A consumer sports brand wants a tabletop launcher that throws table tennis balls, for people who practise alone at home or in a small club. It will be made under contract and sold under the brand's name. It stands on the table at one end, holds its own balls, and feeds them one after another to the player at the other end.

The player changes rate, speed and side-to-side placing from a wired hand control. Height and spin may be set by hand between drills. One person must be able to lift the launcher when full. It must not mark or slide on a lacquered table. A stuck or cracked ball should come out without tools. The brand supplies the mains adapter and the hand control, so their connectors are fixed.

| Need | Target or limit |
|---|---|
| Balls | 40.0 to 40.6 mm, 2.7 g |
| Store | at least 100 balls |
| Rate | 30 to 80 a minute |
| Ball speed | 4 to 15 m/s |
| Release height | 230 to 400 mm above the table |
| Placing | whole far half of a 2,740 x 1,525 mm table, side to side under power |
| Elevation | 20° down to 25° up |
| Spin | top, back, both sides and mixtures; also none |
| Size, aimed level | 460 x 340 x 440 mm |
| Mass, empty | 3.6 kg |
| Supply | 12 V, 3 A; 5.5 x 2.1 mm plug |
| Hand control | four-pin GX12 plug |
| Duty | 500 hours indoors; worn parts replaceable |
| Volume | 10,000 a year |
| Factory cost | 55 euros, without tooling, for a shop price near 200 euros |

---

**What a throw costs**

A 2.7 g ball at 15 m/s carries ½ · 0.0027 · 15² = 0.30 J. At 80 balls a minute that is 0.4 W, so the throw itself hardly loads a motor. The hard parts are grip in the short stretch where the ball is driven, and getting single balls out of a heap without jams.

One wheel against a fixed pad is cheapest. But the ball then rolls along the pad: it leaves at half the wheel's surface speed and always spins. It would need 30 m/s at the rim and could never throw a plain ball. Three wheels could set any spin electrically, at the price of a third motor and bridge. I take two opposed wheels, whose speed difference sets the amount of spin, and let the player roll the whole head about the barrel to set its direction.

Each wheel is 50 mm across and sits on a brushed 365-size motor. At 7,000 rpm the rim runs at π · 0.050 · 7,000/60 = 18 m/s. The axes are 86 mm apart, which leaves 36 mm for a 40 mm ball, so each tread gives 2 mm. They touch the ball over about 26.5 mm of travel, so 15 m/s takes a mean pull of 0.30/0.0265 = 11 N. That calls for a soft tread with high friction: polyurethane foam, 10 mm thick, on a nylon core. Top speed will be limited by slip, not by motor power.

**Where the balls wait**

A hopper above the head would feed by gravity. It would also put the store on top of a column, over the head that the player has to reach for tilt and spin. I make the stand itself the store: a double-walled ABS tub, 407 x 297 mm at the rim. Its basin and trough hold about 7 litres. Loose balls fill 55 to 60% of that, at 33.5 ml each, so it takes 115 to 125. The floor falls at 7° and 3° to a round trough that ends flush with the pickup drum. The hand slots are in the outer skirt, so fingers do not meet balls.

The balls then have to rise 224 mm from the pickup's axis to the barrel. A wheel with three fingers turns in a drum and pushes a single file up a channel. The channel is 43 mm wide at its foot and narrows to about 41.5 mm, so that the queue does not zigzag. Three sprung stirrers of different lengths break bridges of balls in front of the drum.

The seven queued balls weigh 0.19 N, which is only 8 mN m at the 44 mm ball path. Friction is the real load. I estimate 0.15 N m with the head swung and raised, and about 0.3 N m with dusty balls, with peaks of 0.5. The drive is rated at 0.32 N m and peaks at 1.1.

Here the cost limit decides. A bought gearmotor is simpler, but its price recurs with every launcher. I use a bare 370-size motor and moulded gears: 12:60, 12:60 and 12:84, which is 175:1. Both transfer gears come from one mould. 5,600/175 gives 32 rpm; I count on 30, or 90 pockets a minute. The main gear's journal runs directly in a long moulded sleeve, drafted alike.

**Turning a queue that is also being aimed**

The file turns from vertical to horizontal in a neck, then enters a yoke that swings on two vertical pins. A standard servo drives it through 18 and 45 teeth, so 20° each way takes 50° of servo travel, and the servo brings its own position sensor. With about 0.33 kg of head some 90 mm ahead of the axis, reaching 90°/s in 0.1 s takes about 0.05 N m. The drive is rated at 0.25.

A wider swing is tempting. But 17 mm ahead of the axis the yoke's side already swings out to 27.3/cos 20° + 17 · tan 20° = 35.2 mm, and the neck, bevelled there, has about 36 mm inside. More swing means a neck clearly wider than the column. The neck is drawn for 20°, and that costs placing near the net.

Tilt is a hand-clamped pivot: on the right, a knurled M4 knob squeezes yoke and ear together. On the left, a second one is tightened on a spacer and leaves the yoke free; with a plain screw there, the head would not come off by hand. The head's weight makes about 0.33 · 9.81 · 0.055 = 0.18 N m there. For roll, the front tube turns over the rear tube on two PTFE rings, and a sprung pin drops into eight notches. The head is alike after half a turn, so its weight is nearly balanced about the barrel. A peg limits roll to 330°, which keeps the cables from winding up and still reaches all eight notches. A thin leaf spring holds the next ball back from the wheels.

**One main direction of draw for each piece**

At 10,000 a year, injection moulding suits the housings, and it lets bosses, bearings and ball guides come with the walls. The column draws forward, because its channel is open to the front. The neck must draw upward. That is why a seam runs between them, 250 mm above the table. Both head halves come from one mould, and so do both motor pods. Housings are ABS. Gears are acetal, with nylon for the two pinions on the motor and servo. The window over the channel is clear polycarbonate. The knobs are turned brass.

**Wiring, building and mending**

One board behind the channel carries the supply, the controller, three motor bridges and an optical sensor that counts rising balls. Leads run up beside the channel to two M8 sockets in the cap. From there two plugged cables loop to the pods, so the head unplugs without opening the column.

The gear plate goes into the column with its motor, then the gears and their cover, the pickup and the board. Neck, yoke, deck, servo and cap stack on top, and the back panel closes the leads in. The head is built apart and hung in the yoke. The column drops into the tub and is held by two thumb screws. For a worn tread, the head opens and the wheel slips off its hub after one screw.

**Check against the brief**

- Balls: met. The tightest guide is 41.2 mm, for 40.6.
- Store: met by estimate, 115 to 125 by volume.
- Rate: to be tested. 90 pockets a minute leave room for some empty ones. A half-entered ball can catch at the hood; the controller then backs the feed up, at most eight times. If that does not free it, the hood's slanted edge must be redrawn.
- Speed: to be tested. The rim's 18 m/s is enough, but grip is the limit. Foam of 9.5 mm would give 1.5 mm and press with only some 6 N a tread on average, which asks for a friction near 1.1. At 10 mm each tread gives 2 mm, presses with some 8 N over 26.5 mm of travel and needs a friction of 0.30/(0.0265 · 16) = 0.7. The foam may still slip before 15 m/s; the treads then need a foam with more grip, or the wheel axes must move closer. At the low end, 4 m/s takes about 1,530 rpm, and steady running there is to be tested too.
- Release height: met, 264 to 358 mm over the full tilt.
- Placing: missed near the net. With the tub's back at the table's end, the swing reaches about 460 mm to each side at the net, and full width only from 0.84 m beyond it. The player must turn the tub for short, wide balls. The swing must grow to 32°, for 460 · tan 32°/tan 20° = 790 mm at the net, in a wider neck, set back with its cap and ball guides to clear the yoke, its tilt knobs and the tilted head; servo travel, swing time and feeding round the sharper turn must be tested.
- Elevation: met in range, 25° down and 30° up. Whether the hand-tightened knob holds the head's 0.18 N m is to be tested.
- Spin: met in direction, by eight settings; equal wheel speeds give none, but no sensor reads them, so how the controller matches the two motors has to be worked out. The amount is to be tested.
- Size: met, about 417 x 302 x 397 mm over grips, feet and cable.
- Mass: met by estimate, 3.2 kg.
- Lifting and standing: one person can lift it, at 3.5 kg full, 17 N a hand; rubber feet, whose grade must be chosen not to stain lacquer. Marking and sliding are to be tested.
- Supply: the connector fits; the current is to be tested. The bridges' limits add up to 2.7 A, which leaves little for the servo if everything starts at once. So the controller lowers the wheels' limits from 1.1 to 0.7 A each while the servo moves. With 0.5 A for the feed and 5 · 2/(0.85 · 12) = 1.0 A for the fully loaded 5 V converter, at 85% efficiency, that makes 2.9 A.
- Hand control: met, GX12 socket.
- Clearing balls without tools: met in the upright channel, behind two thumb nuts, and in neck and head. With both tilt knobs unscrewed and its two plugs pulled, the head comes off; a finger then reaches into it from either end, and the balls in the neck lie within 45 mm of the yoke's mouth or the open channel. Missed under the drum's hood, which needs a screwdriver. The hood needs low catches that open by hand once the tub is emptied and the column lifted out. How they hold against a jammed feed, which can push with 1.1/0.044 = 25 N, and stay out of the balls' way has to be worked out.
- Duty: to be tested; brushes and foam are the likely limits. Wheels and their motors are held by screws and can be replaced. Very dusty balls may overload the feed with the head swung and raised: the estimated 0.3 N m is already close to the rated 0.32. That friction must be measured, and a stronger feed motor fitted if it is higher.
- Volume: the moulded pieces suit 10,000 a year.
- Cost: not costed, so the 55 euros are not shown; parts, moulding and assembly have to be priced before release. The moulded gear train and the shared head moulds serve it.

**Narrow swing, trapped balls**

The wider swing and the hood's catches are not yet in the model that follows, and they hold up its release.

design.py (build123d, millimetres) builds the pieces and their assembly, and ends with product, the parts list, where each made piece names the folder of its shop programs. Its other words: bodies: what moves as one, the first standing still; joins: how the copies of a body hold; joints: a tree, each at 0 in the pose drawn; holds_by: the pair that keeps a setting, or hand, or load; stops: copies that meet at the end of a range; couples: gears, screws, belts and cables; followers: pushed along until they touch; springs: their two ends; cables: drawn only; order: each copy with the way it comes from, and how far; show: about six seconds of the product at work; comes_out: pulls right out; bends: pressed aside as the other moves; in_place: wound, tied or threaded where it sits; yearly: how many are made in a year; spec: the ratings, loads, sizes and flows of such a product; turn: leaves its place by turning; drives: what moves each axis; tools: tool points with their payload. Part 1 of 3:

FILE: design.py
"""Tabletop table tennis robot: ball tub, lifting column, swinging yoke and a two-wheel head."""
import functools
import math

from build123d import *


# ---------------------------------------------------------------- common sizes
BALL_D = 40  # ITTF 40+ ball
TRACK = 21.5  # half the width of the ball channel
BORE_R, BORE_LEAD = 20.6, 1  # guiding bore before the wheels
DRAFT = 0.6
WALL = 2.5
BOSS_D, PILOT_D, CLEAR_D = 6.5, 2.3, 3.3  # for 2.9 tapping screws
M3_DRILL, M3_MOUTH, EDGE_BREAK = 2.5, 3.4, 0.3
SEAT_D, PILLAR_D = 6.4, 9.6  # sunk seat of a screw head, and the pillar round it

# ---------------------------------------------------------------- axes
FEED_Z = 83
SWING_Y, TILT_Y, BARREL_Z = 39, 5, 307
WHEEL_Y, WHEEL_Z = -54, 43
SWING, TILT_UP, TILT_DOWN = 20, 30, 25

# ---------------------------------------------------------------- tub
TUB_WALL = 3.2
TUB_DRAFT = 0.6  # the skirt flares toward the table
TUB_X, TUB_FRONT, TUB_REAR, TUB_FRONT_R, TUB_REAR_R = 203.5, -148.5, 148.5, 55, 16
BASIN_X, BASIN_FRONT, BASIN_REAR, BASIN_FRONT_R, BASIN_REAR_R = 188, -135, 124, 41, 5
RIM_Z, SKIRT_Z, RIM_R = 186, 4, 2.5
FLOOR_Z, FLOOR_FALL, FLOOR_PITCH, FLOOR_KNEE = 108, 7, 3, -30
SUMP_X, SUMP_REAR, SUMP_Z = 77, 133.5, 10
TROUGH_R, TROUGH_LIP, TROUGH_LEGS = 65.5, 60.3, [(42, 12), (115, 45)]  # round trough, flush with the drum; length and rise of each leg
SHELF_X, SHELF_Z = 91, 183
SPRUE, SPRUE_D = (0, 68), 4.5
LUG_X, LUG_WIDE, LUG_HIGH, LUG_PLAY = 30, 12, 4, 0.3  # lugs round the column's foot
SIDE_RIB, REAR_RIB = (118, 16), (45, 8)  # place and height
INSERT_PAD = (9.6, 13, 8.5)  # under each M4 insert
ARCH_X, ARCH_Z, RELIEF_X, RELIEF_Z = 76, 165, 182, 9  # openings in the rear skirt
SLOT_Y, SLOT_Z, SLOT_LONG, SLOT_HIGH = -5, 62, 95, 31
BEAD_WIDE, BEAD_HIGH, SLEEVE_WALL, BARB = 7, 3.5, 2, 0.6
FOOT_HIGH, FOOT_LIP, FRONT_FOOT_ARC, REAR_FOOT_ARC = 8, 1.5, 36, 84
THUMB_SPOTS = [(-57, 141), (57, 141)]

# ---------------------------------------------------------------- column
COLUMN_X, FACE_Y, BACK_Y, SEAM_Z = 37.5, 64.5, 127, 250
LIFT_Y = FACE_Y + TRACK
WEB_Y = LIFT_Y + TRACK
WEB_BACK = WEB_Y + WALL
NECK_TOP = 332
SPINE = [(BACK_Y, RIM_Z), (122.5, 260), (107.5, NECK_TOP)]  # rear edge of column and neck
BEVEL = [(33, FACE_Y, SEAM_Z), (37, 72, SEAM_Z), (26.5, FACE_Y, 140)]  # facet that widens down each front corner
BLOCK_X, BLOCK_Y = 56, 104
BLOCK_GROOVE, BLOCK_CHAMFER = (45, 51, 3), 2  # sides and depth of the groove in each block's top
TRAY_X, BLOCK_Z = 74, 130  # gear tray behind the drum
ORBIT_R, BEND_R = 44, 50  # path of the balls round the pickup, and up into the channel
BEND = (BEND_R, FEED_Z + math.sqrt((ORBIT_R + BEND_R) ** 2 - BEND_R ** 2))
BEND_ANGLE = math.degrees(math.acos(BEND_R / (ORBIT_R + BEND_R)))
DRUM_WALL = 3  # it runs on round the bend into the channel
DRUM_R = ORBIT_R + TRACK + DRUM_WALL
STRIPPER_ANGLES, STRIPPER_GAP = (192.5, 231.5), 0.8
LINER_X, LINER_Y, LINER_ZS = 20.5, 82, (156, 174)  # steps in the channel's sides keep the queue from zigzagging; their lead-in
DRUM_BOSS_R, DRUM_BOSS_ANGLES = 71.5, (25, 36, 144, 155, 235)  # two screws at the root of each half of the hood
WINDOW_START, HOOD_START, EYE_R, SILL_R, SILL_FALL = 140, (30, 45), 38, 65.9, 5  # way into the drum; the hood begins first at the sill
WINDOW_CORNER_R = 15  # where the hood joins the sill
HOOD_R, HOOD_RIDGES, RIDGE_ANGLES, RIDGE_WIDE, RIDGE_HIGH = 72, (57, 63, 69), (42, 138), 2.2, 2
COVER_X, COVER_Y, COVER_END = 26.5, FACE_Y - WALL, 222  # it ends at this angle of the bend
COVER_RIB, COVER_RIB_ZS = 1.6, (172, 218)
STUD_X, STUD_ZS, HOOK_ZS = 29, (181, 226), (183, 230)
HOOK_WIDE, HOOK_REACH = 10, 2.4
GEAR_COVER_SCREWS, GEAR_COVER_FOOT, GEAR_COVER_TOP, PANEL_GAP = [(-63, 22), (24, 18.5), (-56, 110), (56, 110)], SUMP_Z + 0.4, 119.8, 0.6
PANEL_SCREWS, PANEL_TOP_SCREWS = [(-63, 172), (63, 172)], [(-19, 241), (19, 241)]
NECK_SCREWS, NECK_FRONT_SCREWS = [(-7.5, 241), (7.5, 241)], [(-29.4, 241), (29.4, 241)]
PANEL_BOSS_Y, PANEL_TOP_BOSS_Y, TAB_Y, FRONT_TAB_Y, FRONT_TAB_WIDE = 124, 119.5, 117.3, 76, 8.8
BULGE_X, BULGE_LOW, BULGE_HIGH, BULGE_Y = 23, 184.5, 235, 138  # socket box on the back
SWITCH_SPOT, JACK_SPOT, SOCKET_SPOT = (0, 223), (-11, 203), (10.5, 203)

# ---------------------------------------------------------------- feed drive
FEED_MODULE, PINION_TEETH, TRANSFER_TEETH, MAIN_TEETH, SHIFT = 0.8, 12, 60, 84, 0.3  # three stages, 175:1
FEED_MOTOR, FIRST_POST_ANGLE, DUCT = (58, 26), 135, (65, 41)
FEED_SCREW_R, FEED_SCREW_ANGLE = 8.5, 45  # RF-370 face: two M3 holes 17 apart
PLATE_Y, PLATE_BOSS_Y = WEB_BACK + 3, 118
PLATE_LEFT, PLATE_TOP, PLATE_PLAY = -52, 102, 3.2
PLATE_SCREWS = [(-30, 30), (-44, 92), (48, 90)]
GEAR_FACE, PINION_FACE, MAIN_FACE, GEAR_STEP, GEAR_REAR, END_PLAY = 3.8, 4.8, 4, 4.4, 126.3, 0.3
JOURNAL_D, JOURNAL_PLAY, JOURNAL_FRONT, SLEEVE_D, HEX_FLATS, POST_D = 12, 0.22, 96, 16.6, 9, 3
PILOTS, PEG_D, PEG_LONG, PEG_SOCKET_Y = [(58, 74), (-42, 52)], 4, 11, 124  # pegs that set the gear cover on the plate
PINION_REAR, PINION_HUB, FEED_SHAFT_D, FEED_FLAT = PLATE_Y + PINION_FACE + 0.2, 2, 2, 0.5  # the motor's shaft is D-cut
PICKUP_Y, PICKUP_R, PICKUP_DEEP, PICKUP_ANGLE = 85, 22, 21.5, 100
FINGERS, FINGER_R, FINGER_THICK, FINGER_WALL, FINGER_SEAT = 3, 49.5, 9, 2, 4
FINGER_FACE, FINGER_BACK = (45, 30), (43, -68)  # centres of its hollow face and back: radius, angle
FINGER_SCREW, FINGER_PEG = (15, -42), (18.8, 1)  # radius, angle
FINGER_PEG_D, FINGER_TIP, FINGER_BORE_R, FINGER_RAKE = 3.6, 2, 5, 3
STIRRER_D, STIRRER_WIRE, STIRRER_PITCH, STIRRER_LONG, STIRRER_SPLAY = 7.4, 0.9, 2.6, (14, 32, 52), 30  # one is too short to cradle a ball with the other two
STIRRER_R, STIRRER_PEG, STIRRER_GRIP, STIRRER_RING = 12.5, 7, 0.2, 0.1  # the coil opens by the grip as it is twisted on its peg, over a ring

# ---------------------------------------------------------------- board
BOARD_LONG, BOARD_WIDE, BOARD_THICK, BOARD_Y, BOARD_Z = 96, 46, 1.6, 116.4, 147
BOARD_HOLES = [(x, z) for x in (-43, 43) for z in (-18, 18)]
PITCH = 2.5  # JST XH
HEADER_DEEP, HEADER_HIGH, HEADER_PINS, HEADER_INSET = 7, 6.1, 9.2, 1
HEADERS = {"upper": (-28, 2), "servo": (-16, 3), "control": (-1, 4), "supply": (14.5, 5), "lower": (28, 2)}  # place along the top edge, pins; the supply's plug fits no other header
SENSOR, SENSOR_WIDE, SENSOR_HIGH, SENSOR_SLOT = (2, 7.3), 7, 6, (3, 8)  # CNY70 under the board: it sees each ball rise past a slot in the channel

# ---------------------------------------------------------------- neck
NECK_X, NECK_WALL, NECK_FRONT, CHIN_Z, CHIN_R = 37.8, 2.3, 22, 279.5, 20
ELBOW_R = 45
ELBOW = (LIFT_Y - ELBOW_R, BARREL_Z - ELBOW_R)
COWL_FRONT = [(64, SEAM_Z), (66.2, NECK_TOP)]
GUIDE_X, GUIDE_THICK, GUIDE_STEPS = 21.05, 3, [(50, BARREL_Z + 10), (40, BARREL_Z - 2)]  # front and top of each guide, and of its tongue under the yoke's rib

# ---------------------------------------------------------------- swing drive
PIN_D, PIN_FLATS, LOWER_PIN, YOKE_LIFT = 8, 6, 5.5, 0.25
DECK_TOP, DECK_FRONT, DECK_REAR = NECK_TOP + WALL, 32.8, 107.4
DECK_SCREWS, DECK_FRONT_SCREWS, DECK_LIP, LEAD_WAY = [(-16, 85), (16, 85)], [(-31.5, 48), (31.5, 48)], (53, 95), (12.5, 89)
NECK_LIP, GUSSET_HIGH, CHEEK_BEVEL = (82, 104), 24, 0.8
DECK_RIB_X, DECK_RIB_HIGH = 26, 9
DECK_LUG_Y, DECK_LUG_WIDE, DECK_LUG_ZS = 97, 5.8, (321.5, 341.5)  # two lugs take the screws of back panel and cap
PANEL_DECK_SCREWS, PANEL_DECK_Y = [(-DECK_RIB_X, 325), (DECK_RIB_X, 325)], 107.35
CATCH_X, CATCH_Y, CATCH_Z, CATCH_THICK = 5, 30.5, 336.1, 2  # it holds the cap's front down
SWING_MODULE, SERVO_TEETH, SECTOR_TEETH, SECTOR_COUNT = 1, 18, 45, 9
SECTOR_Z, SECTOR_FACE = 338.5, 6
SERVO_X, SERVO_Z = -10, 348
SERVO_Y = SWING_Y + math.sqrt((SWING_MODULE * (SERVO_TEETH + SECTOR_TEETH) / 2) ** 2 - SERVO_X ** 2)
MESH_ANGLE = math.degrees(math.atan2(SERVO_Y - SWING_Y, SERVO_X))
SERVO_POST_XS = (-24, 24)
SERVO_HOLES = [(x, y) for x in SERVO_POST_XS for y in (-5, 5)]  # standard servo: 48 x 10
SERVO_EAR, SERVO_EAR_THICK = 7.5, 2.5

# ---------------------------------------------------------------- cap: side, front and rear, each through three heights
CAP_WALL, CAP_TOP = 2.2, 394
CAP_SIDE = [(40.2, NECK_TOP), (37.6, 364), (31.5, CAP_TOP)]
CAP_FRONT = [(30, NECK_TOP), (32, 364), (44, CAP_TOP)]
CAP_REAR = [(110, NECK_TOP), (107.6, 362), (102, CAP_TOP)]
BROW_X, BROW_Y, BROW_TOP, CAP_SWING = 9, 29, 342.5, 8  # the cap hooks on by a window in its brow, and swings down
CAP_SCREWS, CAP_SEAT_Y = [(-DECK_RIB_X, 338), (DECK_RIB_X, 338)], 109.2
HEAD_SOCKETS, HEAD_SOCKET_PAD, HEAD_SOCKET_SEAT = [(-8, 351), (8, 351)], 105.6, 107.9  # M8 sockets for the head's leads
HEAD_SOCKET_LONG, HEAD_PLUG_AXIS, HEAD_PLUG_ARM = 9, 5, 17

# ---------------------------------------------------------------- yoke and tubes; heights count from the barrel's axis
YOKE_X, YOKE_Z, YOKE_WALL, NOSE_R = 27.4, 24, 2.2, 8
RIM_Y = TILT_Y - NOSE_R
YOKE_TAIL, TAIL_CUT, RIB_FLARE = 7.5, 30, (0.7, 5)  # below its ribs the tail is cut back, clear of the neck's tongues
EAR_IN, EAR_OUT, EAR_R = 20.7, 25.15, 7.5
NUT_X, NUT_D, NUT_LONG, NUT_FLANGE = 21.5, 5, 3.5, (7, 0.6)  # flanged M4 inserts, set from inside
SPACER = (4.2, 6, 2)  # bore, outside, length: the left knob is tightened on it and leaves the yoke free
PIVOTS = {-1: (SPACER[1] + 0.2, 26.8), 1: (4.2, 27.2)}  # side: hole, spot face
TONGUE_WIDE, TONGUE_THICK, TONGUE_Y, NOTCH_WIDE, NOTCH_Y, NOTCH_R = 7, 3.4, 4.3, 9.4, 16, 3  # the tongue bridges the gap when the head is raised
RAMP_X, RAMP_Y, RAMP_Z, RAMP_RISE = 21, 9.5, -20.1, 2  # a ramp stiffens the yoke's floor, and lifts the ball level with the tongue
COLLAR_R, COLLAR_REAR, COLLAR_FRONT = 29.6, -7.5, -10
RING_WIDE, RINGS = 6, [(47.8, 50, -10.5), (45.8, 48, -25.5)]  # bore, outside, rear face
SOCKET_R, SOCKET_END, PRONG_R, PRONG_Z, PRONG_END = 27, -34, 23.7, 16.5, -83.5
DETENTS, DETENT_R, DETENT_D, DETENT_LONG, DETENT_PLAY, POCKET_END = 8, 28.3, 3, 10, 0.2, -31.5
DETENT_SINK, DETENT_FLANK = 0.7, 25
DETENT_WIRE, DETENT_COILS, DETENT_FREE = 0.4, 10, 15.2
DETENT_FITTED = COLLAR_FRONT + DETENT_SINK - DETENT_LONG - POCKET_END
LUG_R, LUG_ARC, PEG_ARC, PEG_ANGLE = 31.5, 14, 16, 292.5  # roll stop: most of the travel lies the way that unwinds both cables
LEAF_THICK, LEAF_WIDE, LEAF_BEND, LEAF_ANGLE, LEAF_LEGS = 0.2, 5, 2, 45, (19, 15.5, 3)
PAD_X, PAD_Y, PAD_LONG, PAD_WIDE = -29.2, -14.5, 10.5, 6.6  # the leaf is screwed on the pad and free beyond it
LEAF_PEG, LEAF_SCREW = (2.5, 2), (7.5, 2.4)  # place along the leaf, diameter
SERVED_Y, SHOT = -18, 320  # the next ball waits behind the leaf

# ---------------------------------------------------------------- head; heights count from the barrel's axis
SHELL_WALL, HEAD_FRONT, HEAD_REAR = 2, -88, -4.8
SHELL_SEAM, SEAM_STEP = 16, (29.5, 31.5)  # the seam runs beside each housing's screw side, and steps to the middle behind the bezel
HOUSING_X, HOUSING_Z, HOUSING_R = 19.5, 76, 42
BARREL_X, BARREL_SIDE, BARREL_TOP = 34, 14.5, 28
SHELL_SCREWS, SHELL_SEAT = [(-13, 36.5), (-28, 63.5)], 17.5
POD_FRONT, POD_REAR = -79, -30
POD_OUTLINE = [(BARREL_X, 15.5), (58, 25), (70, 47), (70.8, 61.6), (BARREL_X, 62)]
POD_SCREWS, POD_BOSS_X = [(-71.5, 54), (-38, 26.5)], 46
POD_GROMMET, POD_GROMMET_Y, GROMMET_HOLE, GROMMET_LONG = (28, 53), POD_REAR - 1.6, 6, 5.2
POD_TABS, POD_TAB_HIGH = [(-76.8, -75.2, 32, 42), (-33.8, -32.2, 34, 44), (-68, -60, 58.2, 59.8), (-62, -50, 18, 19.6)], 2.5  # they locate the pod
CRADLES = [(-20, SOCKET_R, 29), (SOCKET_END - 1.2, PRONG_R + 0.1, PRONG_Z - 1), (PRONG_END + 4, PRONG_R - 0.35, PRONG_Z - 1)]  # place, radius, half height
RECESS_FRONT, RECESS_REAR, RECESS_HOLES = -79, -33, [(-37.5, -21.5), (-73, -21.5)]
MUZZLE_Y, MUZZLE_R, RING_R, BEZEL_Y, BEZEL_Z, BEZEL_TOP = -97, 22.3, 31.5, -92.4, 33, 17
BEZEL_EAR, BEZEL_EAR_D = (19, 29.3), 7
RING_CORED_R, KEY_R, KEY_WIDE = 29, 26.5, 2
TICK_R, TICK_WIDE, TICK_LONG, TICK_DEEP = 27, 1.4, 7, 0.3
WHEEL_R, WHEEL_WIDE, CORE_R = 25, 16, 15  # the foam treads leave 36 for the ball
WHEEL_SHAFT_D, WHEEL_SHAFT_LONG, WHEEL_SCREW_R = 2.3, 12, 8  # RS-365 face: two M2.5 holes 16 apart
MOTOR_X, CUP_D = 11, 28.5  # each motor is sunk in a cup, so that its bush stands close to the wheel
HUB_FLATS, HUB_SEAT_D, HUB_START, HUB_SHOULDER, HUB_END, HUB_PLAY = 8, 6.4, 7.9, 1.5, -10, 0.1
HUB_BORE, HUB_DRILL, HUB_FLOOR = 2.28, 2.2, MOTOR_X - WHEEL_SHAFT_LONG + 0.1  # the shaft is pressed home on the drill's cone
HUB_LEAD, HUB_THREAD, HUB_DRILLED, CORE_ENDS = 0.4, 6, 7.5, (HUB_END - 0.2, 4.5)

# ---------------------------------------------------------------- knobs: diameter, length, neck, neck length, thread, thread length
THUMB_SCREW = (13, 15, 0, 0, 4, 9)
TILT_KNOB = (13, 16, 7, 4, 4, 7)  # on either side its thread ends short of the ball
KNOB_PITCH, KNOB_RELIEF = 0.7, (1.1, 0.45)  # width and depth of the thread's relief
THUMB_NUT_D, THUMB_NUT_LONG, THUMB_NUT_CHAMFERS = 10, 13.5, (0.4, 0.6)
THUMB_NUT_BORE, THUMB_NUT_THREAD = 11, 9

# ---------------------------------------------------------------- balls in the tub: before the drum, on the floor, and piled on those
STIRRED = [(-0.2, 4.2, 70.4), (36.5, 4.1, 86.3), (-36.8, 4.2, 86.6), (-49.1, 21.5, 120.5), (49.1, 21.4, 120.5), (-6.7, 4.1, 123.2)]
BEDDED = [
    (9.4, -22.8, 98.3), (-28.5, -26.9, 110.4), (-64.4, -21.3, 127.1), (43.5, -18.2, 118.8), (-45.7, -56.4, 131.3), (19.1, -48.9, 127), (-10.4, -75.1, 133.6),
    (79.8, -32, 128.4), (-97, -44.3, 129.8), (-84.2, 36.5, 132.6), (84.1, 36.6, 132.6), (-44.4, -96.1, 136.3), (55.8, -63.7, 132.3), (-98.4, -0.9, 132.4),
    (102.2, 0.9, 132.9), (26.4, -90.6, 135.6), (-123.4, 30, 137.1), (123.8, 34.3, 137.3), (-81.3, -80.8, 134.3), (112.5, -54.9, 131.2), (-129.8, -67, 132.7),
    (-131, -23.9, 135.2), (134.9, -22, 135.7), (-114.1, -103.5, 137.2), (145.1, -77.9, 134), (-162.4, -90, 135.5), (88.4, -86.6, 135.1), (121, -109.6, 137.9),
    (156.5, 11.4, 140.1), (-74.7, -114.5, 154.8)]
PILED = [
    (-14, -37.1, 146.3), (-66.1, 8.1, 154.2), (-70.6, -43.4, 159.9), (-33.4, -71.8, 166.1), (30.4, -61.9, 163.1), (-104, -65.2, 163.3), (-98.8, 26.3, 168.5),
    (-104.6, -22.9, 165.3), (-27.3, -1, 157.1), (-70.4, -81.8, 177.3)]
HEAP = STIRRED + BEDDED + PILED

BASE = (Align.CENTER, Align.CENTER, Align.MIN)
CUT, COMMON = Mode.SUBTRACT, Mode.INTERSECT


# ================================================================ helpers
def tan(angle):
    return math.tan(math.radians(angle))


def polar(radius, angle, centre=(0, 0)):
    return (centre[0] + radius * math.cos(math.radians(angle)), centre[1] + radius * math.sin(math.radians(angle)))


def bearing(start, end):
    return math.degrees(math.atan2(end[1] - start[1], end[0] - start[0]))


def meet(a, ra, b, rb):
    """Where two circles cross, to the left of the line from a to b."""
    gap = math.dist(a, b)
    return polar(ra, bearing(a, b) + math.degrees(math.acos((ra ** 2 + gap ** 2 - rb ** 2) / (2 * ra * gap))), a)


def level(z):
    """Sketch plane in x and y; it faces up."""
    return Plane.XY.offset(z)


def front(y):
    """Sketch plane in x and z; it faces the player."""
    return Plane.XZ.offset(-y)


def flank(x):
    """Sketch plane in y and z; it faces right."""
    return Plane.YZ.offset(x)


def outline(*points):
    """A closed face of lines; a point in a list of its own is the middle of an arc."""
    edges, here, via = [], points[0], None
    for point in (*points[1:], points[0]):
        if isinstance(point, list):
            via = point[0]
            continue
        edges.append(Edge.make_three_point_arc(here, via, point) if via else Edge.make_line(here, point))
        here, via = point, None
    face = Face(Wire(edges))
    return face if face.normal_at().Z > 0 else -face


def patch(u0, u1, v0, v1, radius=0):
    face = outline((u0, v0), (u1, v0), (u1, v1), (u0, v1))
    return face.fillet_2d(radius, face.vertices()) if radius else face


def rounded(face, radius, *corners):
    return face.fillet_2d(radius, [face.vertices().sort_by_distance(c)[0] for c in corners])


def oblong(a, b, width):
    way, r = bearing(a, b), width / 2
    return outline(polar(r, way - 90, a), polar(r, way - 90, b), [polar(r, way, b)], polar(r, way + 90, b), polar(r, way + 90, a), [polar(r, way + 180, a)])


def sector(r0, r1, a0, a1, centre=(0, 0)):
    mid = (a0 + a1) / 2
    return outline(polar(r0, a0, centre), polar(r1, a0, centre), [polar(r1, mid, centre)], polar(r1, a1, centre), polar(r0, a1, centre), [polar(r0, mid, centre)])


def prism(face, plane, depth, taper=0.0):
    """The face extruded from the plane (against its normal if depth is negative), narrowing by taper degrees."""
    solid = Solid.extrude(face, (0, 0, depth))
    if taper:
        sides = [f for f in solid.faces() if abs(f.normal_at().Z) < 0.5]
        solid = solid.draft(sides, Plane((0, 0, 0), z_dir=(0, 0, depth)), taper)
    return solid.transform_shape(plane.reverse_transform)


def pins(plane, spots, d, depth, taper=DRAFT):
    """Round bosses or core pins, of diameter d on the plane."""
    end = d / 2 - abs(depth) * tan(taper)
    starts = [Plane(plane.from_local_coords(spot), x_dir=plane.x_dir, z_dir=plane.z_dir * depth) for spot in spots]
    return [Solid.make_cone(d / 2, end, abs(depth), s) if taper else Solid.make_cylinder(d / 2, abs(depth), s) for s in starts]


def turned(*points, axis=Axis.Z, arc=360):
    """A body of revolution from (radius, height) points, about z or about y."""
    face = outline(*points)
    return Solid.revolve(Plane.XZ * face if axis == Axis.Z else face, arc, axis)


def facing(point, normal, shift=0.0):
    return Plane(point, z_dir=normal).offset(shift)


def teeth(module, count, shift=0.0, only=None):
    """Points of involute teeth, 20 degrees, with a tooth on the x axis."""
    pitch = module * count / 2
    base, tip, root = pitch * math.cos(math.radians(20)), pitch + module * (1 + shift), pitch - module * (1.25 - shift)
    unwound = lambda r: math.degrees(math.sqrt(max((r / base) ** 2 - 1, 0)) - math.acos(min(base / r, 1)))
    half = math.degrees((math.pi / 2 + 2 * shift * tan(20) - 0.09) / count) + unwound(pitch)  # backlash 0.18 module a pair
    start = max(base, root)
    mid, points = (start + tip) / 2, []
    for k in only or range(count):
        at = lambda r, side: polar(r, k * 360 / count + side * (half - unwound(r)))
        foot = lambda side: [at(root, side)] * (root < start)
        points += [*foot(-1), at(start, -1), [at(mid, -1)], at(tip, -1), at(tip, 1), [at(mid, 1)], at(start, 1), *foot(1)]
    return points


def meshing(centre, count, other, other_count, other_turn):
    """The turn at which a gear's gaps meet the other's teeth."""
    line = bearing(other, centre)
    return line + 180 - (0.5 - (line - other_turn) * other_count / 360) * 360 / count


FEED = (0, FEED_Z)
TRANSFER_SPAN = FEED_MODULE * (PINION_TEETH + TRANSFER_TEETH) / 2
FIRST_POST = polar(TRANSFER_SPAN, FIRST_POST_ANGLE, FEED_MOTOR)
SECOND_POST = meet(FIRST_POST, TRANSFER_SPAN, FEED, FEED_MODULE * (PINION_TEETH + MAIN_TEETH) / 2)
FEED_SCREWS = [polar(FEED_SCREW_R, FEED_SCREW_ANGLE + a, FEED_MOTOR) for a in (0, 180)]
DRUM_BOSSES = [polar(DRUM_BOSS_R, a, FEED) for a in DRUM_BOSS_ANGLES]
BOARD_SCREWS = [(x, BOARD_Z + z) for x, z in BOARD_HOLES]
PANEL_SEATS = [(PANEL_SCREWS, PANEL_BOSS_Y), (PANEL_TOP_SCREWS, PANEL_TOP_BOSS_Y), (PANEL_DECK_SCREWS, PANEL_DECK_Y)]
PANEL_FOOT = GEAR_COVER_TOP + PANEL_GAP
STUDS = [(STUD_X, z) for z in STUD_ZS]
FINGER_ANGLES = [k * 360 / FINGERS for k in range(FINGERS)]
SEAM = facing((0, BACK_Y, SEAM_Z), (0, -tan(DRAFT), 1))
SKIRT_FLARE = (RIM_Z - SKIRT_Z) * tan(TUB_DRAFT)
SLOT_X = TUB_X + (RIM_Z - SLOT_Z) * tan(TUB_DRAFT)


def spine(k):
    """The plane of the lower (0) or upper (1) slope of the column's rear edge."""
    (y0, z0), (y1, z1) = SPINE[k:k + 2]
    return facing((0, y0, z0), (0, z1 - z0, y0 - y1))


# ================================================================ tub
def tub_plan(x, y0, y1, r0, r1, grow):
    face = patch(-x - grow, x + grow, y0 - grow, y1 + grow)
    return rounded(rounded(face, r0 + grow, (-x, y0), (x, y0)), r1 + grow, (-x, y1), (x, y1))


def floor_planes():
    """The three slopes of the ball floor."""
    sides = [facing((s * SUMP_X, FLOOR_KNEE, FLOOR_Z), (-s * tan(FLOOR_FALL), -tan(FLOOR_PITCH), 1)) for s in (-1, 1)]
    return [*sides, facing((0, FLOOR_KNEE, FLOOR_Z), (0, tan(FLOOR_FALL), 1))]


def trough(inset):
    """It leads the balls into the drum without a step, and so gently that no finger can wedge one against it."""
    r, (y, z), legs = TROUGH_R + inset, (TROUGH_LIP + 2, FEED_Z - 2 * tan(TROUGH_LEGS[0][1])), []
    left, right = polar(r, 180 + DRAFT), polar(r, -DRAFT)
    flare = RIM_Z * tan(DRAFT)
    section = outline(left, [(0, -r)], right, (right[0] + flare, RIM_Z), (left[0] - flare, RIM_Z))
    for long, rise in TROUGH_LEGS:
        way = Vector(0, -1, tan(rise)) * (long + inset / 2)
        legs.append(Solid.extrude(front(y) * Pos(0, z) * section, way))
        y, z = y + way.Y, z + way.Z
    return legs


@functools.cache
def tub_form(inset):
    """The tub as a solid block, or the room under it."""
    deep = RIM_Z - SUMP_Z + inset
    with BuildPart() as basin:
        add(prism(tub_plan(BASIN_X, BASIN_FRONT, BASIN_REAR, BASIN_FRONT_R, BASIN_REAR_R, inset), level(RIM_Z), -110, 1))
        for plane in floor_planes():
            split(bisect_by=plane.offset(-inset))
    well = prism(patch(-SUMP_X - inset, SUMP_X + inset, BASIN_FRONT + 20, SUMP_REAR + inset), level(RIM_Z), -deep, DRAFT)
    with BuildPart() as seat:
        add(well)
        split(bisect_by=facing((0, TROUGH_LIP, FEED_Z - TROUGH_R), (0, 1, tan(DRAFT)), -inset))
    with BuildPart() as form:
        add(prism(tub_plan(TUB_X, TUB_FRONT, TUB_REAR, TUB_FRONT_R, TUB_REAR_R, -inset), level(RIM_Z), SKIRT_Z - RIM_Z - inset, -TUB_DRAFT))
        add(basin.part, mode=CUT)
        if inset:
            split(bisect_by=level(RIM_Z - inset), keep=Keep.BOTTOM)
        else:
            fillet(faces().sort_by(Axis.Z)[-1].edges(), RIM_R)
        add(seat.part, mode=CUT)
        add(trough(inset), mode=CUT)
        add(prism(patch(-SHELF_X - inset, SHELF_X + inset, BASIN_REAR - 10, TUB_REAR + 10), level(SHELF_Z - inset), 10), mode=CUT)
    return form.part


def rear_arch():
    """The rear skirt stands clear of the table, and is open behind the column."""
    half = [(RELIEF_X + 1, 0), (RELIEF_X, RELIEF_Z), (ARCH_X + 4, RELIEF_Z), (ARCH_X, ARCH_Z)]
    return prism(outline(*half, *[(-x, z) for x, z in reversed(half)]), front(TUB_REAR - 5), -15)


def slot_shape(grow):
    reach = (SLOT_LONG - SLOT_HIGH) / 2
    return oblong((-reach, 0), (reach, 0), SLOT_HIGH + 2 * grow)


def hand_slots():
    return [prism(Pos(SLOT_Y, SLOT_Z) * slot_shape(0), flank(s * (TUB_X - 4)), s * 12) for s in (-1, 1)]


def make_tub():
    with BuildPart() as tub:
        add(tub_form(0))
        add(tub_form(TUB_WALL), mode=CUT)
        add([rear_arch(), *hand_slots()], mode=CUT)
        # seats of the M4 inserts
        with BuildSketch(level(SHELF_Z - 1)):
            with Locations(*THUMB_SPOTS):
                Rectangle(*INSERT_PAD[:2])
        extrude(amount=1 - INSERT_PAD[2], taper=TUB_DRAFT)
        with Locations(*[(x, y, SHELF_Z) for x, y in THUMB_SPOTS]):
            Hole(2.5, INSERT_PAD[2])
        # lugs that locate the column's foot, and the stub of the sprue
        with BuildSketch(level(SUMP_Z - 1)):
            with Locations((-LUG_X, WEB_Y - 1.7), (LUG_X, WEB_Y - 1.7)):
                Rectangle(LUG_WIDE, 2.6)
        extrude(amount=LUG_HIGH + 1, taper=2)
        for s in (-1, 1):
            (y, side_high), (x, rear_high) = SIDE_RIB, REAR_RIB
            add(prism(patch(s * (TRAY_X + LUG_PLAY - 0.1), s * SUMP_X, y - 1.3, y + 1.3), level(SUMP_Z - 1), side_high + 1, TUB_DRAFT))
            add(prism(patch(s * x - 1.3, s * x + 1.3, BACK_Y + WALL + LUG_PLAY, SUMP_REAR), level(SUMP_Z - 1), rear_high + 1, 2))
        add(pins(level(SUMP_Z - 1), [SPRUE], SPRUE_D, SKIRT_Z - SUMP_Z + 1, 2))
    return tub.part


def make_slot_surround():
    """Rounded bead with a sleeve that snaps through the skirt; z = 0 lies on the skirt."""
    play, deep = 0.2, TUB_WALL + 3.5
    with BuildPart() as surround:
        add(prism(slot_shape(BEAD_WIDE - SLEEVE_WALL), Plane.XY, BEAD_HIGH, 3))
        add(prism(slot_shape(-play), Plane.XY, -deep, DRAFT))
        add(prism(slot_shape(-SLEEVE_WALL), level(BEAD_HIGH), -BEAD_HIGH - deep, DRAFT), mode=CUT)
        fillet(faces().sort_by(Axis.Z)[-1].edges(), 2.8)
        for s in (-1, 1):
            edge = SLOT_HIGH / 2
            barb = outline((s * (edge - 1), -TUB_WALL - 0.1), (s * (edge + BARB), -TUB_WALL - 0.1), (s * (edge + BARB), -TUB_WALL - 0.7), (s * (edge - 0.5), -deep), (s * (edge - 1), -deep))
            add(prism(barb, flank(-10), 20))
    return surround.part


def foot(corner_r, arc):
    """A rubber channel that is pushed on the skirt's edge at a corner."""
    outer = corner_r + SKIRT_FLARE
    inner = outer - TUB_WALL
    with BuildPart() as shoe:
        section = patch(inner - 2, outer + FOOT_LIP, 0, FOOT_HIGH, 1)
        revolve(Plane.XZ * section, Axis.Z, arc)
        lean = (FOOT_HIGH - SKIRT_Z) * tan(TUB_DRAFT)
        add(turned((inner, SKIRT_Z), (outer, SKIRT_Z), (outer, FOOT_HIGH), (inner - lean, FOOT_HIGH)), mode=CUT)
    return shoe.part


def make_front_foot():
    return foot(TUB_FRONT_R, FRONT_FOOT_ARC)


def make_rear_foot():
    return foot(TUB_REAR_R, REAR_FOOT_ARC)


# ================================================================ column
def ball_way(grow):
    """The ring round the pickup wheel, the bend and the upright channel, seen from the front."""
    half, top = TRACK + grow, SEAM_Z + 10
    fork = meet(FEED, ORBIT_R + half, BEND, BEND_R + half)
    return outline((-half, top), (-half, BEND[1]), [polar(BEND_R + half, 185, BEND)], fork, [polar(ORBIT_R + half, 270, FEED)],
                   polar(ORBIT_R + half, BEND_ANGLE, FEED), [polar(BEND_R - half, 180 + BEND_ANGLE / 2, BEND)], (half, BEND[1]), (half, top))


def tray_shape(inset):
    return rounded(patch(-TRAY_X + inset, TRAY_X - inset, SUMP_Z + inset, SHELF_Z - inset), 8 - inset, (-TRAY_X, SUMP_Z), (TRAY_X, SUMP_Z))


def block_shape(inset):
    """The mounting blocks from the front, each with a groove in its top."""
    (near, far, deep), x, top = BLOCK_GROOVE, BLOCK_X - inset, RIM_Z - inset
    outer = [(x, top - deep)] if inset else [(x, top - BLOCK_CHAMFER), (x - BLOCK_CHAMFER, top), (far, top), (far, top - deep)]
    half = [(x, BLOCK_Z - 10), *outer, (near - inset, top - deep), (near - inset, top)]
    return outline(*half, *[(-u, v) for u, v in reversed(half)])


def column_blocks(inset):
    """Shaft, gear tray and mounting blocks, each drawn forward from the rear edge, and motor pod, drawn from the back of the web."""
    with BuildPart() as shaft:
        add(prism(patch(-COLUMN_X + inset, COLUMN_X - inset, BLOCK_Z - 10, SEAM_Z + 5), front(BACK_Y), BACK_Y - FACE_Y - inset, DRAFT))
        for s in (-1, 1):
            a, b, c = (Vector(s * x, y, z) for x, y, z in BEVEL)
            split(bisect_by=facing(a, (b - a).cross(c - a) * s, inset))
    with BuildPart() as blocks:
        add(shaft.part)
        add(prism(tray_shape(inset), front(BACK_Y), BACK_Y - WEB_Y - inset, DRAFT))
        add(prism(block_shape(inset), front(BACK_Y), BACK_Y - BLOCK_Y - inset, DRAFT))
        wall = inset * 0.8
        add(pins(front(WEB_BACK), [FEED_MOTOR], 30 - 2 * wall, 41 - wall))
        add(prism(oblong(FEED_MOTOR, DUCT, 12 - 2 * wall), front(WEB_BACK), 41 - wall, DRAFT))
    return blocks.part


def hook_windows():
    """The core reaches through the front wall to form the hooks' undersides."""
    return [prism(patch(-COVER_X - 0.4, -COVER_X + HOOK_REACH - 0.4, z - HOOK_WIDE / 2, z + HOOK_WIDE / 2), front(FACE_Y + 9), 9 + WALL + 0.15, DRAFT) for z in HOOK_ZS]


@functools.cache
def column_room():
    with BuildPart() as room:
        add(column_blocks(WALL))
        add(prism(ball_way(WALL), front(WEB_BACK), WEB_BACK - FACE_Y, -DRAFT / 1.2), mode=CUT)
        add(pins(front(WEB_BACK), DRUM_BOSSES, 4.6, 32))
        add(hook_windows())
        split(bisect_by=SEAM, keep=Keep.BOTTOM)
    return room.part


def make_column():
    deep = WEB_Y - FACE_Y
    with BuildPart() as column:
        add(column_blocks(0))
        add(prism(ball_way(DRUM_WALL), front(WEB_Y), deep, DRAFT))
        add(pins(front(WEB_Y), DRUM_BOSSES, 8.6, deep))
        add(pins(front(FACE_Y), STUDS, 10, -12, -DRAFT))
        for z in HOOK_ZS:
            add(prism(patch(-COVER_X - 3.2, -COVER_X + HOOK_REACH - 0.7, z - HOOK_WIDE / 2 + 0.3, z + HOOK_WIDE / 2 - 0.3), front(FACE_Y + 4), 9, DRAFT))
        add(column_room(), mode=CUT)
        add(prism(ball_way(0), front(WEB_Y), deep + 1, -DRAFT), mode=CUT)
        for s in (-1, 1):
            liner = outline((s * (TRACK + 1), LINER_ZS[0]), (s * (TRACK + 2), LINER_ZS[0]), (s * (TRACK + 2), SEAM_Z + 2), (s * LINER_X, SEAM_Z + 2), (s * LINER_X, LINER_ZS[1]))
            add(prism(liner, front(WEB_Y), WEB_Y - LINER_Y, DRAFT))
        split(bisect_by=SEAM, keep=Keep.BOTTOM)
        split(bisect_by=spine(0), keep=Keep.BOTTOM)
        # stripper rib: it lifts each ball off the wheel, and the fingers pass in front of it
        add(prism(sector(BEND_R + TRACK + 0.2, BEND_R + TRACK + 2.6, *STRIPPER_ANGLES, BEND), front(WEB_Y), WEB_Y - LIFT_Y, DRAFT))
        add(pins(front(WEB_Y), [FEED], 2 * (PICKUP_R + STRIPPER_GAP), WEB_Y - LIFT_Y, -DRAFT), mode=CUT)
        # pilot hole of the gear plate, and the ball sensor's slot
        with BuildSketch(front(WEB_BACK)):
            with Locations(FEED):
                Circle(SLEEVE_D / 2 + 0.05)
            with Locations((SENSOR[0], BOARD_Z + SENSOR[1])):
                SlotOverall(*SENSOR_SLOT[::-1], rotation=90)
        extrude(amount=WALL, mode=CUT)
        # studs of the clear cover, in M3 inserts
        for x, z in STUDS:
            add(prism(patch(TRACK + 1.5, COLUMN_X - 2, z - 4, z + 4) & Pos(x - 1, z) * Face(Wire.make_circle(5.6)), front(FACE_Y + 1), -6.5))
        add(pins(front(FACE_Y), STUDS, 4, -5.5, 0), mode=CUT)
        add(pins(front(FACE_Y), DRUM_BOSSES, PILOT_D, -10), mode=CUT)
        # screw bosses on the back of the web
        for spots, top in ((PLATE_SCREWS, PLATE_BOSS_Y), (BOARD_SCREWS, BOARD_Y), (GEAR_COVER_SCREWS + PANEL_SCREWS, PANEL_BOSS_Y), (PANEL_TOP_SCREWS, PANEL_TOP_BOSS_Y), (NECK_SCREWS, TAB_Y)):
            for x, z in spots:
                on_block = TRACK + WALL < abs(x) < BLOCK_X and z > FEED_Z + DRUM_R
                add(pins(front(top), [(x, z)], BOSS_D, top - (BLOCK_Y + WALL if on_block else WEB_BACK), -DRAFT))
            add(pins(front(top), spots, PILOT_D, top - WEB_BACK + 0.6), mode=CUT)
        # ribbed bosses behind the front wall, for the neck's front tabs
        long = FRONT_TAB_Y - FACE_Y - WALL
        add(pins(front(FRONT_TAB_Y), NECK_FRONT_SCREWS, BOSS_D, long + 1, -DRAFT))
        add([prism(patch(x - 0.8, x + 0.8, z - 7, z + 7), front(FRONT_TAB_Y - 0.3), long, -DRAFT) for x, z in NECK_FRONT_SCREWS])
        add(pins(front(FRONT_TAB_Y), NECK_FRONT_SCREWS, PILOT_D, long - 0.5), mode=CUT)
    return column.part


def cover_shape(grow):
    """The clear cover follows the channel down and round its bend."""
    half, top, end = COVER_X + grow, SEAM_Z - 1 + grow, COVER_END + 1.4 * grow
    return outline((-half, top), (-half, BEND[1]), [polar(BEND_R + half, 200, BEND)], polar(BEND_R + half, end - grow / 2, BEND),
                   polar(BEND_R - half, end + 2 * grow, BEND), [polar(BEND_R - half, 200, BEND)], (half, BEND[1]), (half, top))


def make_clear_cover():
    rib = COVER_RIB
    with BuildPart() as cover:
        add(prism(cover_shape(0), front(FACE_Y), WALL, 1))
        for x, z in STUDS:
            add(prism(oblong((x - 6, z), (x, z), 16), front(FACE_Y), WALL, 2))
        # raised frame, with one upright and two cross ribs
        with BuildPart(mode=Mode.PRIVATE) as frame:
            add(prism(cover_shape(-3), front(COVER_Y), rib, 5))
            add(prism(cover_shape(-3 - rib), front(COVER_Y), rib, -5), mode=CUT)
        add(frame.part)
        add(prism(patch(-rib / 2, rib / 2, BEND[1] - 32, SEAM_Z - 5), front(COVER_Y), rib, 5))
        for z in COVER_RIB_ZS:
            add(prism(patch(-COVER_X + 4, COVER_X - 4, z - rib / 2, z + rib / 2), front(COVER_Y), rib, 5))
        for x, z in STUDS:
            add(prism(oblong((x - 6, z), (x, z), 12), front(COVER_Y), 3), mode=CUT)
            add(prism(oblong((x - HOOK_REACH, z), (x, z), 3.6), front(FACE_Y), WALL), mode=CUT)  # slides out from under the hooks
        add(pins(front(FACE_Y), [FEED], 2 * EYE_R, WALL + rib, -1), mode=CUT)  # room for the stirrers
    return cover.part


def drum_window():
    """Its sill lies flush between trough and drum; the hood's slanted edge turns a half-entered ball back."""
    outer, inner = HOOD_START
    left, right = polar(SILL_R, WINDOW_START, FEED), polar(SILL_R, outer, FEED)
    shape = outline(FEED, left, [polar(SILL_R, 270, FEED)], right, polar(EYE_R - 1, inner, FEED))
    return prism(rounded(shape, WINDOW_CORNER_R, left, right), front(FACE_Y), WALL, SILL_FALL)


def make_collector_plate():
    """Front of the drum: a ridged hood over the rising balls, and a rim round the window."""
    with BuildPart() as plate:
        add(pins(front(FACE_Y), [FEED], 2 * HOOD_R, WALL, 1))
        add(pins(front(FACE_Y), DRUM_BOSSES, 9.6, WALL, 2))
        add([prism(sector(r - RIDGE_WIDE / 2, r + RIDGE_WIDE / 2, *RIDGE_ANGLES, FEED), front(COVER_Y), RIDGE_HIGH, 15) for r in HOOD_RIDGES])
        add([drum_window(), *pins(front(FACE_Y), [FEED], 2 * EYE_R, WALL, 0)], mode=CUT)
        for shift in (0, HOOK_REACH / 2, HOOK_REACH):  # room for the clear cover to slide off its hooks
            add(prism(Pos(shift, 0) * cover_shape(0.6), front(FACE_Y), 6, -1), mode=CUT)
        with Locations(front(FACE_Y)), Locations(*DRUM_BOSSES):
            Hole(CLEAR_D / 2)
    return plate.part


def panel_slab(ahead=0):
    """The back panel's side view: upright behind the board, then leaning forward twice."""
    edge = [(BACK_Y, 0), *SPINE]
    return outline(*[(y - ahead, z) for y, z in edge], *[(y + WALL * (not ahead), z) for y, z in reversed(edge)])


def bulge(inset):
    """The socket box stands on the shelf and braces it."""
    face = rounded(patch(-BULGE_X + inset, BULGE_X - inset, BULGE_LOW + inset, BULGE_HIGH - inset), 5 - inset, (-BULGE_X, BULGE_HIGH), (BULGE_X, BULGE_HIGH))
    return prism(face, front(BULGE_Y - inset), BULGE_Y - 120 - inset, -1)


def screw_seats(*groups):
    """Sunk seats and holes for screws whose bosses end at y."""
    return [cut for spots, y in groups for cut in pins(front(y + WALL), spots, SEAT_D, -8, -DRAFT) + pins(front(y), spots, CLEAR_D, -WALL, 0)]


def make_back_panel():
    half = [(TRAY_X, PANEL_FOOT), (TRAY_X, SHELF_Z), (BLOCK_X, SHELF_Z), (BLOCK_X, RIM_Z), (COLUMN_X, RIM_Z), (COLUMN_X - 0.4, SEAM_Z), (NECK_X, NECK_TOP)]
    shape = outline(*half, *[(-x, z) for x, z in reversed(half)])
    with BuildPart() as panel:
        add(prism(panel_slab(), flank(-100), 200))
        add(prism(shape, front(140), 50), mode=COMMON)
        add(bulge(0).split(spine(0)))
        add(bulge(2), mode=CUT)
        # shelf that lies in the tub's rim
        add(prism(patch(-SHELF_X + 0.5, SHELF_X - 0.5, SHELF_Z, RIM_Z), front(BACK_Y), BACK_Y - TUB_REAR, DRAFT))
        add(pins(level(SHELF_Z), THUMB_SPOTS, 4.5, 3, 0), mode=CUT)
        for (spots, y), long in zip(PANEL_SEATS, (4, 5.5, 3)):
            add(pins(front(y), spots, PILLAR_D, -long, -DRAFT))
        add(screw_seats(*PANEL_SEATS), mode=CUT)
        # rocker switch 19.2 x 12.9, 5.5 x 2.1 jack, GX12 socket
        with BuildSketch(front(BULGE_Y)):
            with Locations(SWITCH_SPOT):
                Rectangle(19.2, 12.9)
            with Locations(JACK_SPOT):
                Circle(8.2 / 2)
            with Locations(SOCKET_SPOT):
                Circle(12.2 / 2)
        extrude(amount=2, mode=CUT)
    return panel.part


# ================================================================ feed drive
def plate_hats():
    return pins(front(WEB_BACK), PLATE_SCREWS, BOSS_D + 0.5, WEB_BACK - PLATE_BOSS_Y)


def main_bearing():
    """One long bore that tapers as the main gear's journal does."""
    rear = GEAR_REAR - MAIN_FACE
    return pins(front(rear), [FEED], JOURNAL_D + JOURNAL_PLAY, rear - JOURNAL_FRONT)


def pilot_shape(k, d):
    """The first pilot is round, the second a slot that points at it."""
    way = bearing(*PILOTS)
    return oblong(polar(0.4, way, PILOTS[k]), polar(-0.4, way, PILOTS[k]), d) if k else Pos(*PILOTS[k]) * Face(Wire.make_circle(d / 2))


def make_gear_plate():
    with BuildPart() as plate:
        add(prism(patch(PLATE_LEFT, TRAY_X - PLATE_PLAY, SUMP_Z + PLATE_PLAY, PLATE_TOP, 5), front(WEB_BACK), WEB_BACK - PLATE_Y, 1))
        add(pins(front(PLATE_Y), PLATE_SCREWS, 11, PLATE_Y - PLATE_BOSS_Y - 2))
        # the main gear's sleeve; its front half is the plate's pilot in the column
        add(pins(front(PLATE_Y), [FEED], SLEEVE_D, PLATE_Y - GEAR_REAR + MAIN_FACE + END_PLAY) + pins(front(WEB_BACK), [FEED], SLEEVE_D, WEB_BACK - JOURNAL_FRONT))
        for k, spot in enumerate(PILOTS):
            add(prism(pilot_shape(k, PEG_D + 4), front(PLATE_Y), PLATE_Y - PEG_SOCKET_Y, DRAFT))
            add([prism(pilot_shape(k, PEG_D + 0.05), front(PEG_SOCKET_Y), PEG_SOCKET_Y - PLATE_Y - 1, DRAFT), prism(pilot_shape(k, PEG_D + 1.1), front(PEG_SOCKET_Y), 0.7, 45)], mode=CUT)
        add(pins(front(PLATE_Y), [SECOND_POST], 6.8, -GEAR_STEP))
        add(plate_hats(), mode=CUT)
        add(main_bearing(), mode=CUT)
        # holes for the screws, the pressed posts and the motor's boss; ISO 10642 countersinks
        for spots, d in ((PLATE_SCREWS + FEED_SCREWS, CLEAR_D), ([FIRST_POST, SECOND_POST], POST_D - 0.05), ([FEED_MOTOR], 6.6)):
            with Locations(front(WEB_BACK)), Locations(*spots):
                Hole(d / 2)
        add(pins(front(PLATE_Y), FEED_SCREWS, 6.72, 1.8, 45), mode=CUT)
        # notches for the motor's lead and for a boss of the gear cover
        add(prism(oblong(DUCT, (DUCT[0] + 10, DUCT[1]), 8), front(WEB_BACK), -3), mode=CUT)
        x, z = GEAR_COVER_SCREWS[1]
        add(prism(oblong((x, z), (x, z - 10), 8), front(WEB_BACK), -3), mode=CUT)
    return plate.part

def make_gear_cover():
    """It closes the gear train and carries the posts' rear ends; its pegs enter first, and bring it over them."""
    shape = rounded(patch(-TRAY_X, TRAY_X, GEAR_COVER_FOOT, GEAR_COVER_TOP), 8, (-TRAY_X, GEAR_COVER_FOOT), (TRAY_X, GEAR_COVER_FOOT))
    with BuildPart() as cover:
        add(prism(shape, front(BACK_Y), -WALL, 1))
        add(pins(front(PANEL_BOSS_Y), GEAR_COVER_SCREWS, PILLAR_D, -4, -DRAFT))
        add(screw_seats((GEAR_COVER_SCREWS, PANEL_BOSS_Y)), mode=CUT)
        add(pins(front(BACK_Y), PILOTS, PEG_D, PEG_LONG))
        chamfer([edge for face in faces().group_by(Axis.Y)[0] for edge in face.edges()], 0.8)
        for spot, d, end in ((FIRST_POST, 6.4, GEAR_REAR - GEAR_STEP + END_PLAY), (SECOND_POST, 8, GEAR_REAR + END_PLAY)):
            add(pins(front(BACK_Y), [spot], d, BACK_Y - end))
            add(pins(front(BACK_Y + 1.4), [spot], POST_D + 0.15, 7, 0) + pins(front(end), [spot], POST_D + 1.1, -0.6, 45), mode=CUT)
        add(pins(front(BACK_Y), [FEED_MOTOR], 3.2, BACK_Y - PINION_REAR - PINION_HUB - 0.5))  # keeps the pinion on its shaft
    return cover.part


def d_shape(grow):
    r, x = FEED_SHAFT_D / 2 + grow, FEED_SHAFT_D / 2 - FEED_FLAT + grow
    y = math.sqrt(r * r - x * x)
    return outline((x, -y), (x, y), [(-r, 0)])


def make_motor_pinion():
    with BuildPart() as pinion:
        extrude(outline(*teeth(FEED_MODULE, PINION_TEETH, SHIFT)), PINION_FACE)
        with BuildSketch():
            Circle(3)
        extrude(amount=-PINION_HUB, taper=DRAFT)
        extrude(d_shape(-0.01), PINION_FACE, both=True, mode=CUT)
    return pinion.part


def make_transfer_gear():
    web_r = FEED_MODULE * TRANSFER_TEETH / 2 - 3.4
    with BuildPart() as gear:
        extrude(outline(*teeth(FEED_MODULE, PINION_TEETH, SHIFT)), PINION_FACE)
        extrude(level(PINION_FACE) * outline(*teeth(FEED_MODULE, TRANSFER_TEETH, -SHIFT)), GEAR_FACE)
        top = PINION_FACE + GEAR_FACE
        add(turned((4, top), (4.2, top - 1.8), (web_r - 0.2, top - 1.8), (web_r, top)), mode=CUT)
        Hole((POST_D + 0.2) / 2)
    return gear.part


def hexagon(flats):
    return outline(*[polar(flats / math.sqrt(3), 60 * k) for k in range(6)])


def make_main_gear():
    """Gear, hollow journal and hexagon in one; z = 0 is its rear face."""
    face, web_r = MAIN_FACE, FEED_MODULE * MAIN_TEETH / 2 - 3.6
    journal, tip = GEAR_REAR - JOURNAL_FRONT, GEAR_REAR - PICKUP_Y - 3
    with BuildPart() as gear:
        extrude(outline(*teeth(FEED_MODULE, MAIN_TEETH, -SHIFT)), face)
        add(turned((7, 0), (7.2, 2), (web_r - 0.2, 2), (web_r, 0)), mode=CUT)
        add(pins(level(face), [(0, 0)], JOURNAL_D, journal - face))
        chamfer(faces().sort_by(Axis.Z)[-1].edges(), EDGE_BREAK)
        add(prism(hexagon(HEX_FLATS), level(journal), tip - journal, DRAFT))
        chamfer(faces().sort_by(Axis.Z)[-1].edges(), 0.5)
        add(pins(Plane.XY, [(0, 0)], JOURNAL_D - 5, tip - 13) + pins(level(tip), [(0, 0)], PILOT_D, -11), mode=CUT)
    return gear.part


def on_pickup(spot):
    return [polar(spot[0], spot[1] + a) for a in FINGER_ANGLES]


def make_pickup_wheel():
    """A cup with a hexagon socket behind; z = 0 is the face that carries the fingers."""
    hub = JOURNAL_FRONT - PICKUP_Y - 0.2  # its end is the thrust face against the sleeve
    with BuildPart() as wheel:
        add(pins(level(-PICKUP_DEEP), [(0, 0)], 2 * PICKUP_R, PICKUP_DEEP))
        add(pins(level(-PICKUP_DEEP), [(0, 0)], 2 * PICKUP_R - 4.4, PICKUP_DEEP - 3), mode=CUT)
        add(pins(level(-3), [(0, 0)], 15, 3 - hub))
        add(prism(hexagon(HEX_FLATS + 0.1), level(-hub), hub - 3, DRAFT), mode=CUT)
        add(pins(level(-3), on_pickup(FINGER_SCREW), 6.2, -7))
        add(pins(Plane.XY, on_pickup(FINGER_PEG), FINGER_PEG_D, 3, 1))
        add(pins(Plane.XY, on_pickup(FINGER_SCREW), PILOT_D, -10) + pins(Plane.XY, [(0, 0)], CLEAR_D, -3, 0), mode=CUT)
    return wheel.part


def stirrer_seat():
    """Where a stirrer stands on its finger. It leans outward, so that its tip breaks up bridges of balls."""
    return Pos(STIRRER_R, 0, FINGER_THICK + 2.5) * Rot(0, STIRRER_SPLAY, 0)


def finger_shape(inset):
    """Face and back touch the wheel's rim, so that between two fingers lies a pocket for one ball."""
    with BuildSketch() as shape:
        add(sector(FINGER_BORE_R + inset, FINGER_R - inset, FINGER_BACK[1], FINGER_FACE[1]))
        for radius, angle in (FINGER_FACE, FINGER_BACK):
            with Locations(polar(radius, angle)):
                Circle(radius - PICKUP_R + inset, mode=CUT)
            if inset:
                add(oblong((0, 0), polar(radius, angle), 2 * inset), mode=CUT)
        fillet(vertices().sort_by_distance((0, 0, 0))[-2:], 0.5 if inset else FINGER_TIP)
    return shape.face()


def make_finger():
    """Its face is square to the drum's wall, so that it wedges no ball, and raked to draw the ball in; its rim holds the queue up."""
    peg_r, ring, screw, dowel = (STIRRER_D + STIRRER_GRIP) / 2 - STIRRER_WIRE, STIRRER_PEG - 2, [polar(*FINGER_SCREW)], [polar(*FINGER_PEG)]
    peg = turned((0, -7), (peg_r + 0.5, -7), (peg_r + 0.5, 0), (peg_r, 0), (peg_r, ring - 0.8), [(peg_r + STIRRER_RING, ring)], (peg_r, ring + 0.8), (peg_r - 0.5, STIRRER_PEG - 0.2), (0, STIRRER_PEG))
    deep = FINGER_THICK - FINGER_WALL
    with BuildPart() as finger:
        add(stirrer_seat() * peg)
        split(bisect_by=level(FINGER_THICK))
        add(prism(finger_shape(0), Plane.XY, FINGER_THICK, -FINGER_RAKE))
        add(prism(finger_shape(FINGER_WALL), Plane.XY, deep, DRAFT), mode=CUT)
        add(pins(level(deep), screw, SEAT_D + 3.6, -deep) + pins(level(deep), dowel, FINGER_PEG_D + 3.2, -deep))
        add(pins(level(FINGER_SEAT), screw, SEAT_D, FINGER_THICK - FINGER_SEAT, -DRAFT) + pins(Plane.XY, screw, CLEAR_D, FINGER_SEAT, 0) + pins(Plane.XY, dowel, FINGER_PEG_D + 0.2, deep), mode=CUT)
        add(pins(level(deep), [(STIRRER_R - 1.3, 0)], 3.4, FINGER_WALL, 3), mode=CUT)  # cores out the peg's foot
    return finger.part


def coil(outside, wire, length):
    with BuildPart() as spring:
        Cylinder(outside / 2, length, align=BASE)
        Cylinder(outside / 2 - wire, length, align=BASE, mode=CUT)
    return spring.part


def make_short_stirrer():
    return coil(STIRRER_D, STIRRER_WIRE, STIRRER_LONG[0])


def make_middle_stirrer():
    return coil(STIRRER_D, STIRRER_WIRE, STIRRER_LONG[1])


def make_long_stirrer():
    return coil(STIRRER_D, STIRRER_WIRE, STIRRER_LONG[2])


def make_driver_board():
    with BuildPart() as board:
        with BuildSketch():
            Rectangle(BOARD_LONG, BOARD_WIDE)
            with Locations(*BOARD_HOLES):
                Circle(1.6, mode=CUT)
        extrude(amount=BOARD_THICK)
    return board.part


# ================================================================ neck and swing drive
@functools.cache
def neck_form(inset):
    """The neck overhangs the column with a hollow sweep. With an inset: its room, open to the top, front and rear."""
    centre, r, lean = (COVER_Y - CHIN_R, CHIN_Z - CHIN_R), CHIN_R + inset, tan(DRAFT)
    side = NECK_X - NECK_WALL * bool(inset)
    with BuildPart() as form:
        add(prism(outline((NECK_FRONT, NECK_TOP), (NECK_FRONT + (NECK_TOP - CHIN_Z - inset) * lean, CHIN_Z + inset), polar(r, 90, centre), [polar(r, 45, centre)], polar(r, 1, centre),
                          (COVER_Y + inset + 0.3, SEAM_Z - 3), (BACK_Y, SEAM_Z - 3), (BACK_Y, NECK_TOP)), flank(-50), 100))
        add(prism(patch(-side, side, 0, 140), level(NECK_TOP), -90, DRAFT), mode=COMMON)
        if not inset:
            sweep_edges = [e for e in edges() if abs(e.center().X) > side - 2 and e.center().Z < CHIN_Z + 0.1 and e.center().Y < FACE_Y]
            fillet(sweep_edges, 3)
        split(bisect_by=SEAM.offset(inset))
        for k in (0, 1):
            split(bisect_by=spine(k), keep=Keep.BOTTOM)
    return form.part
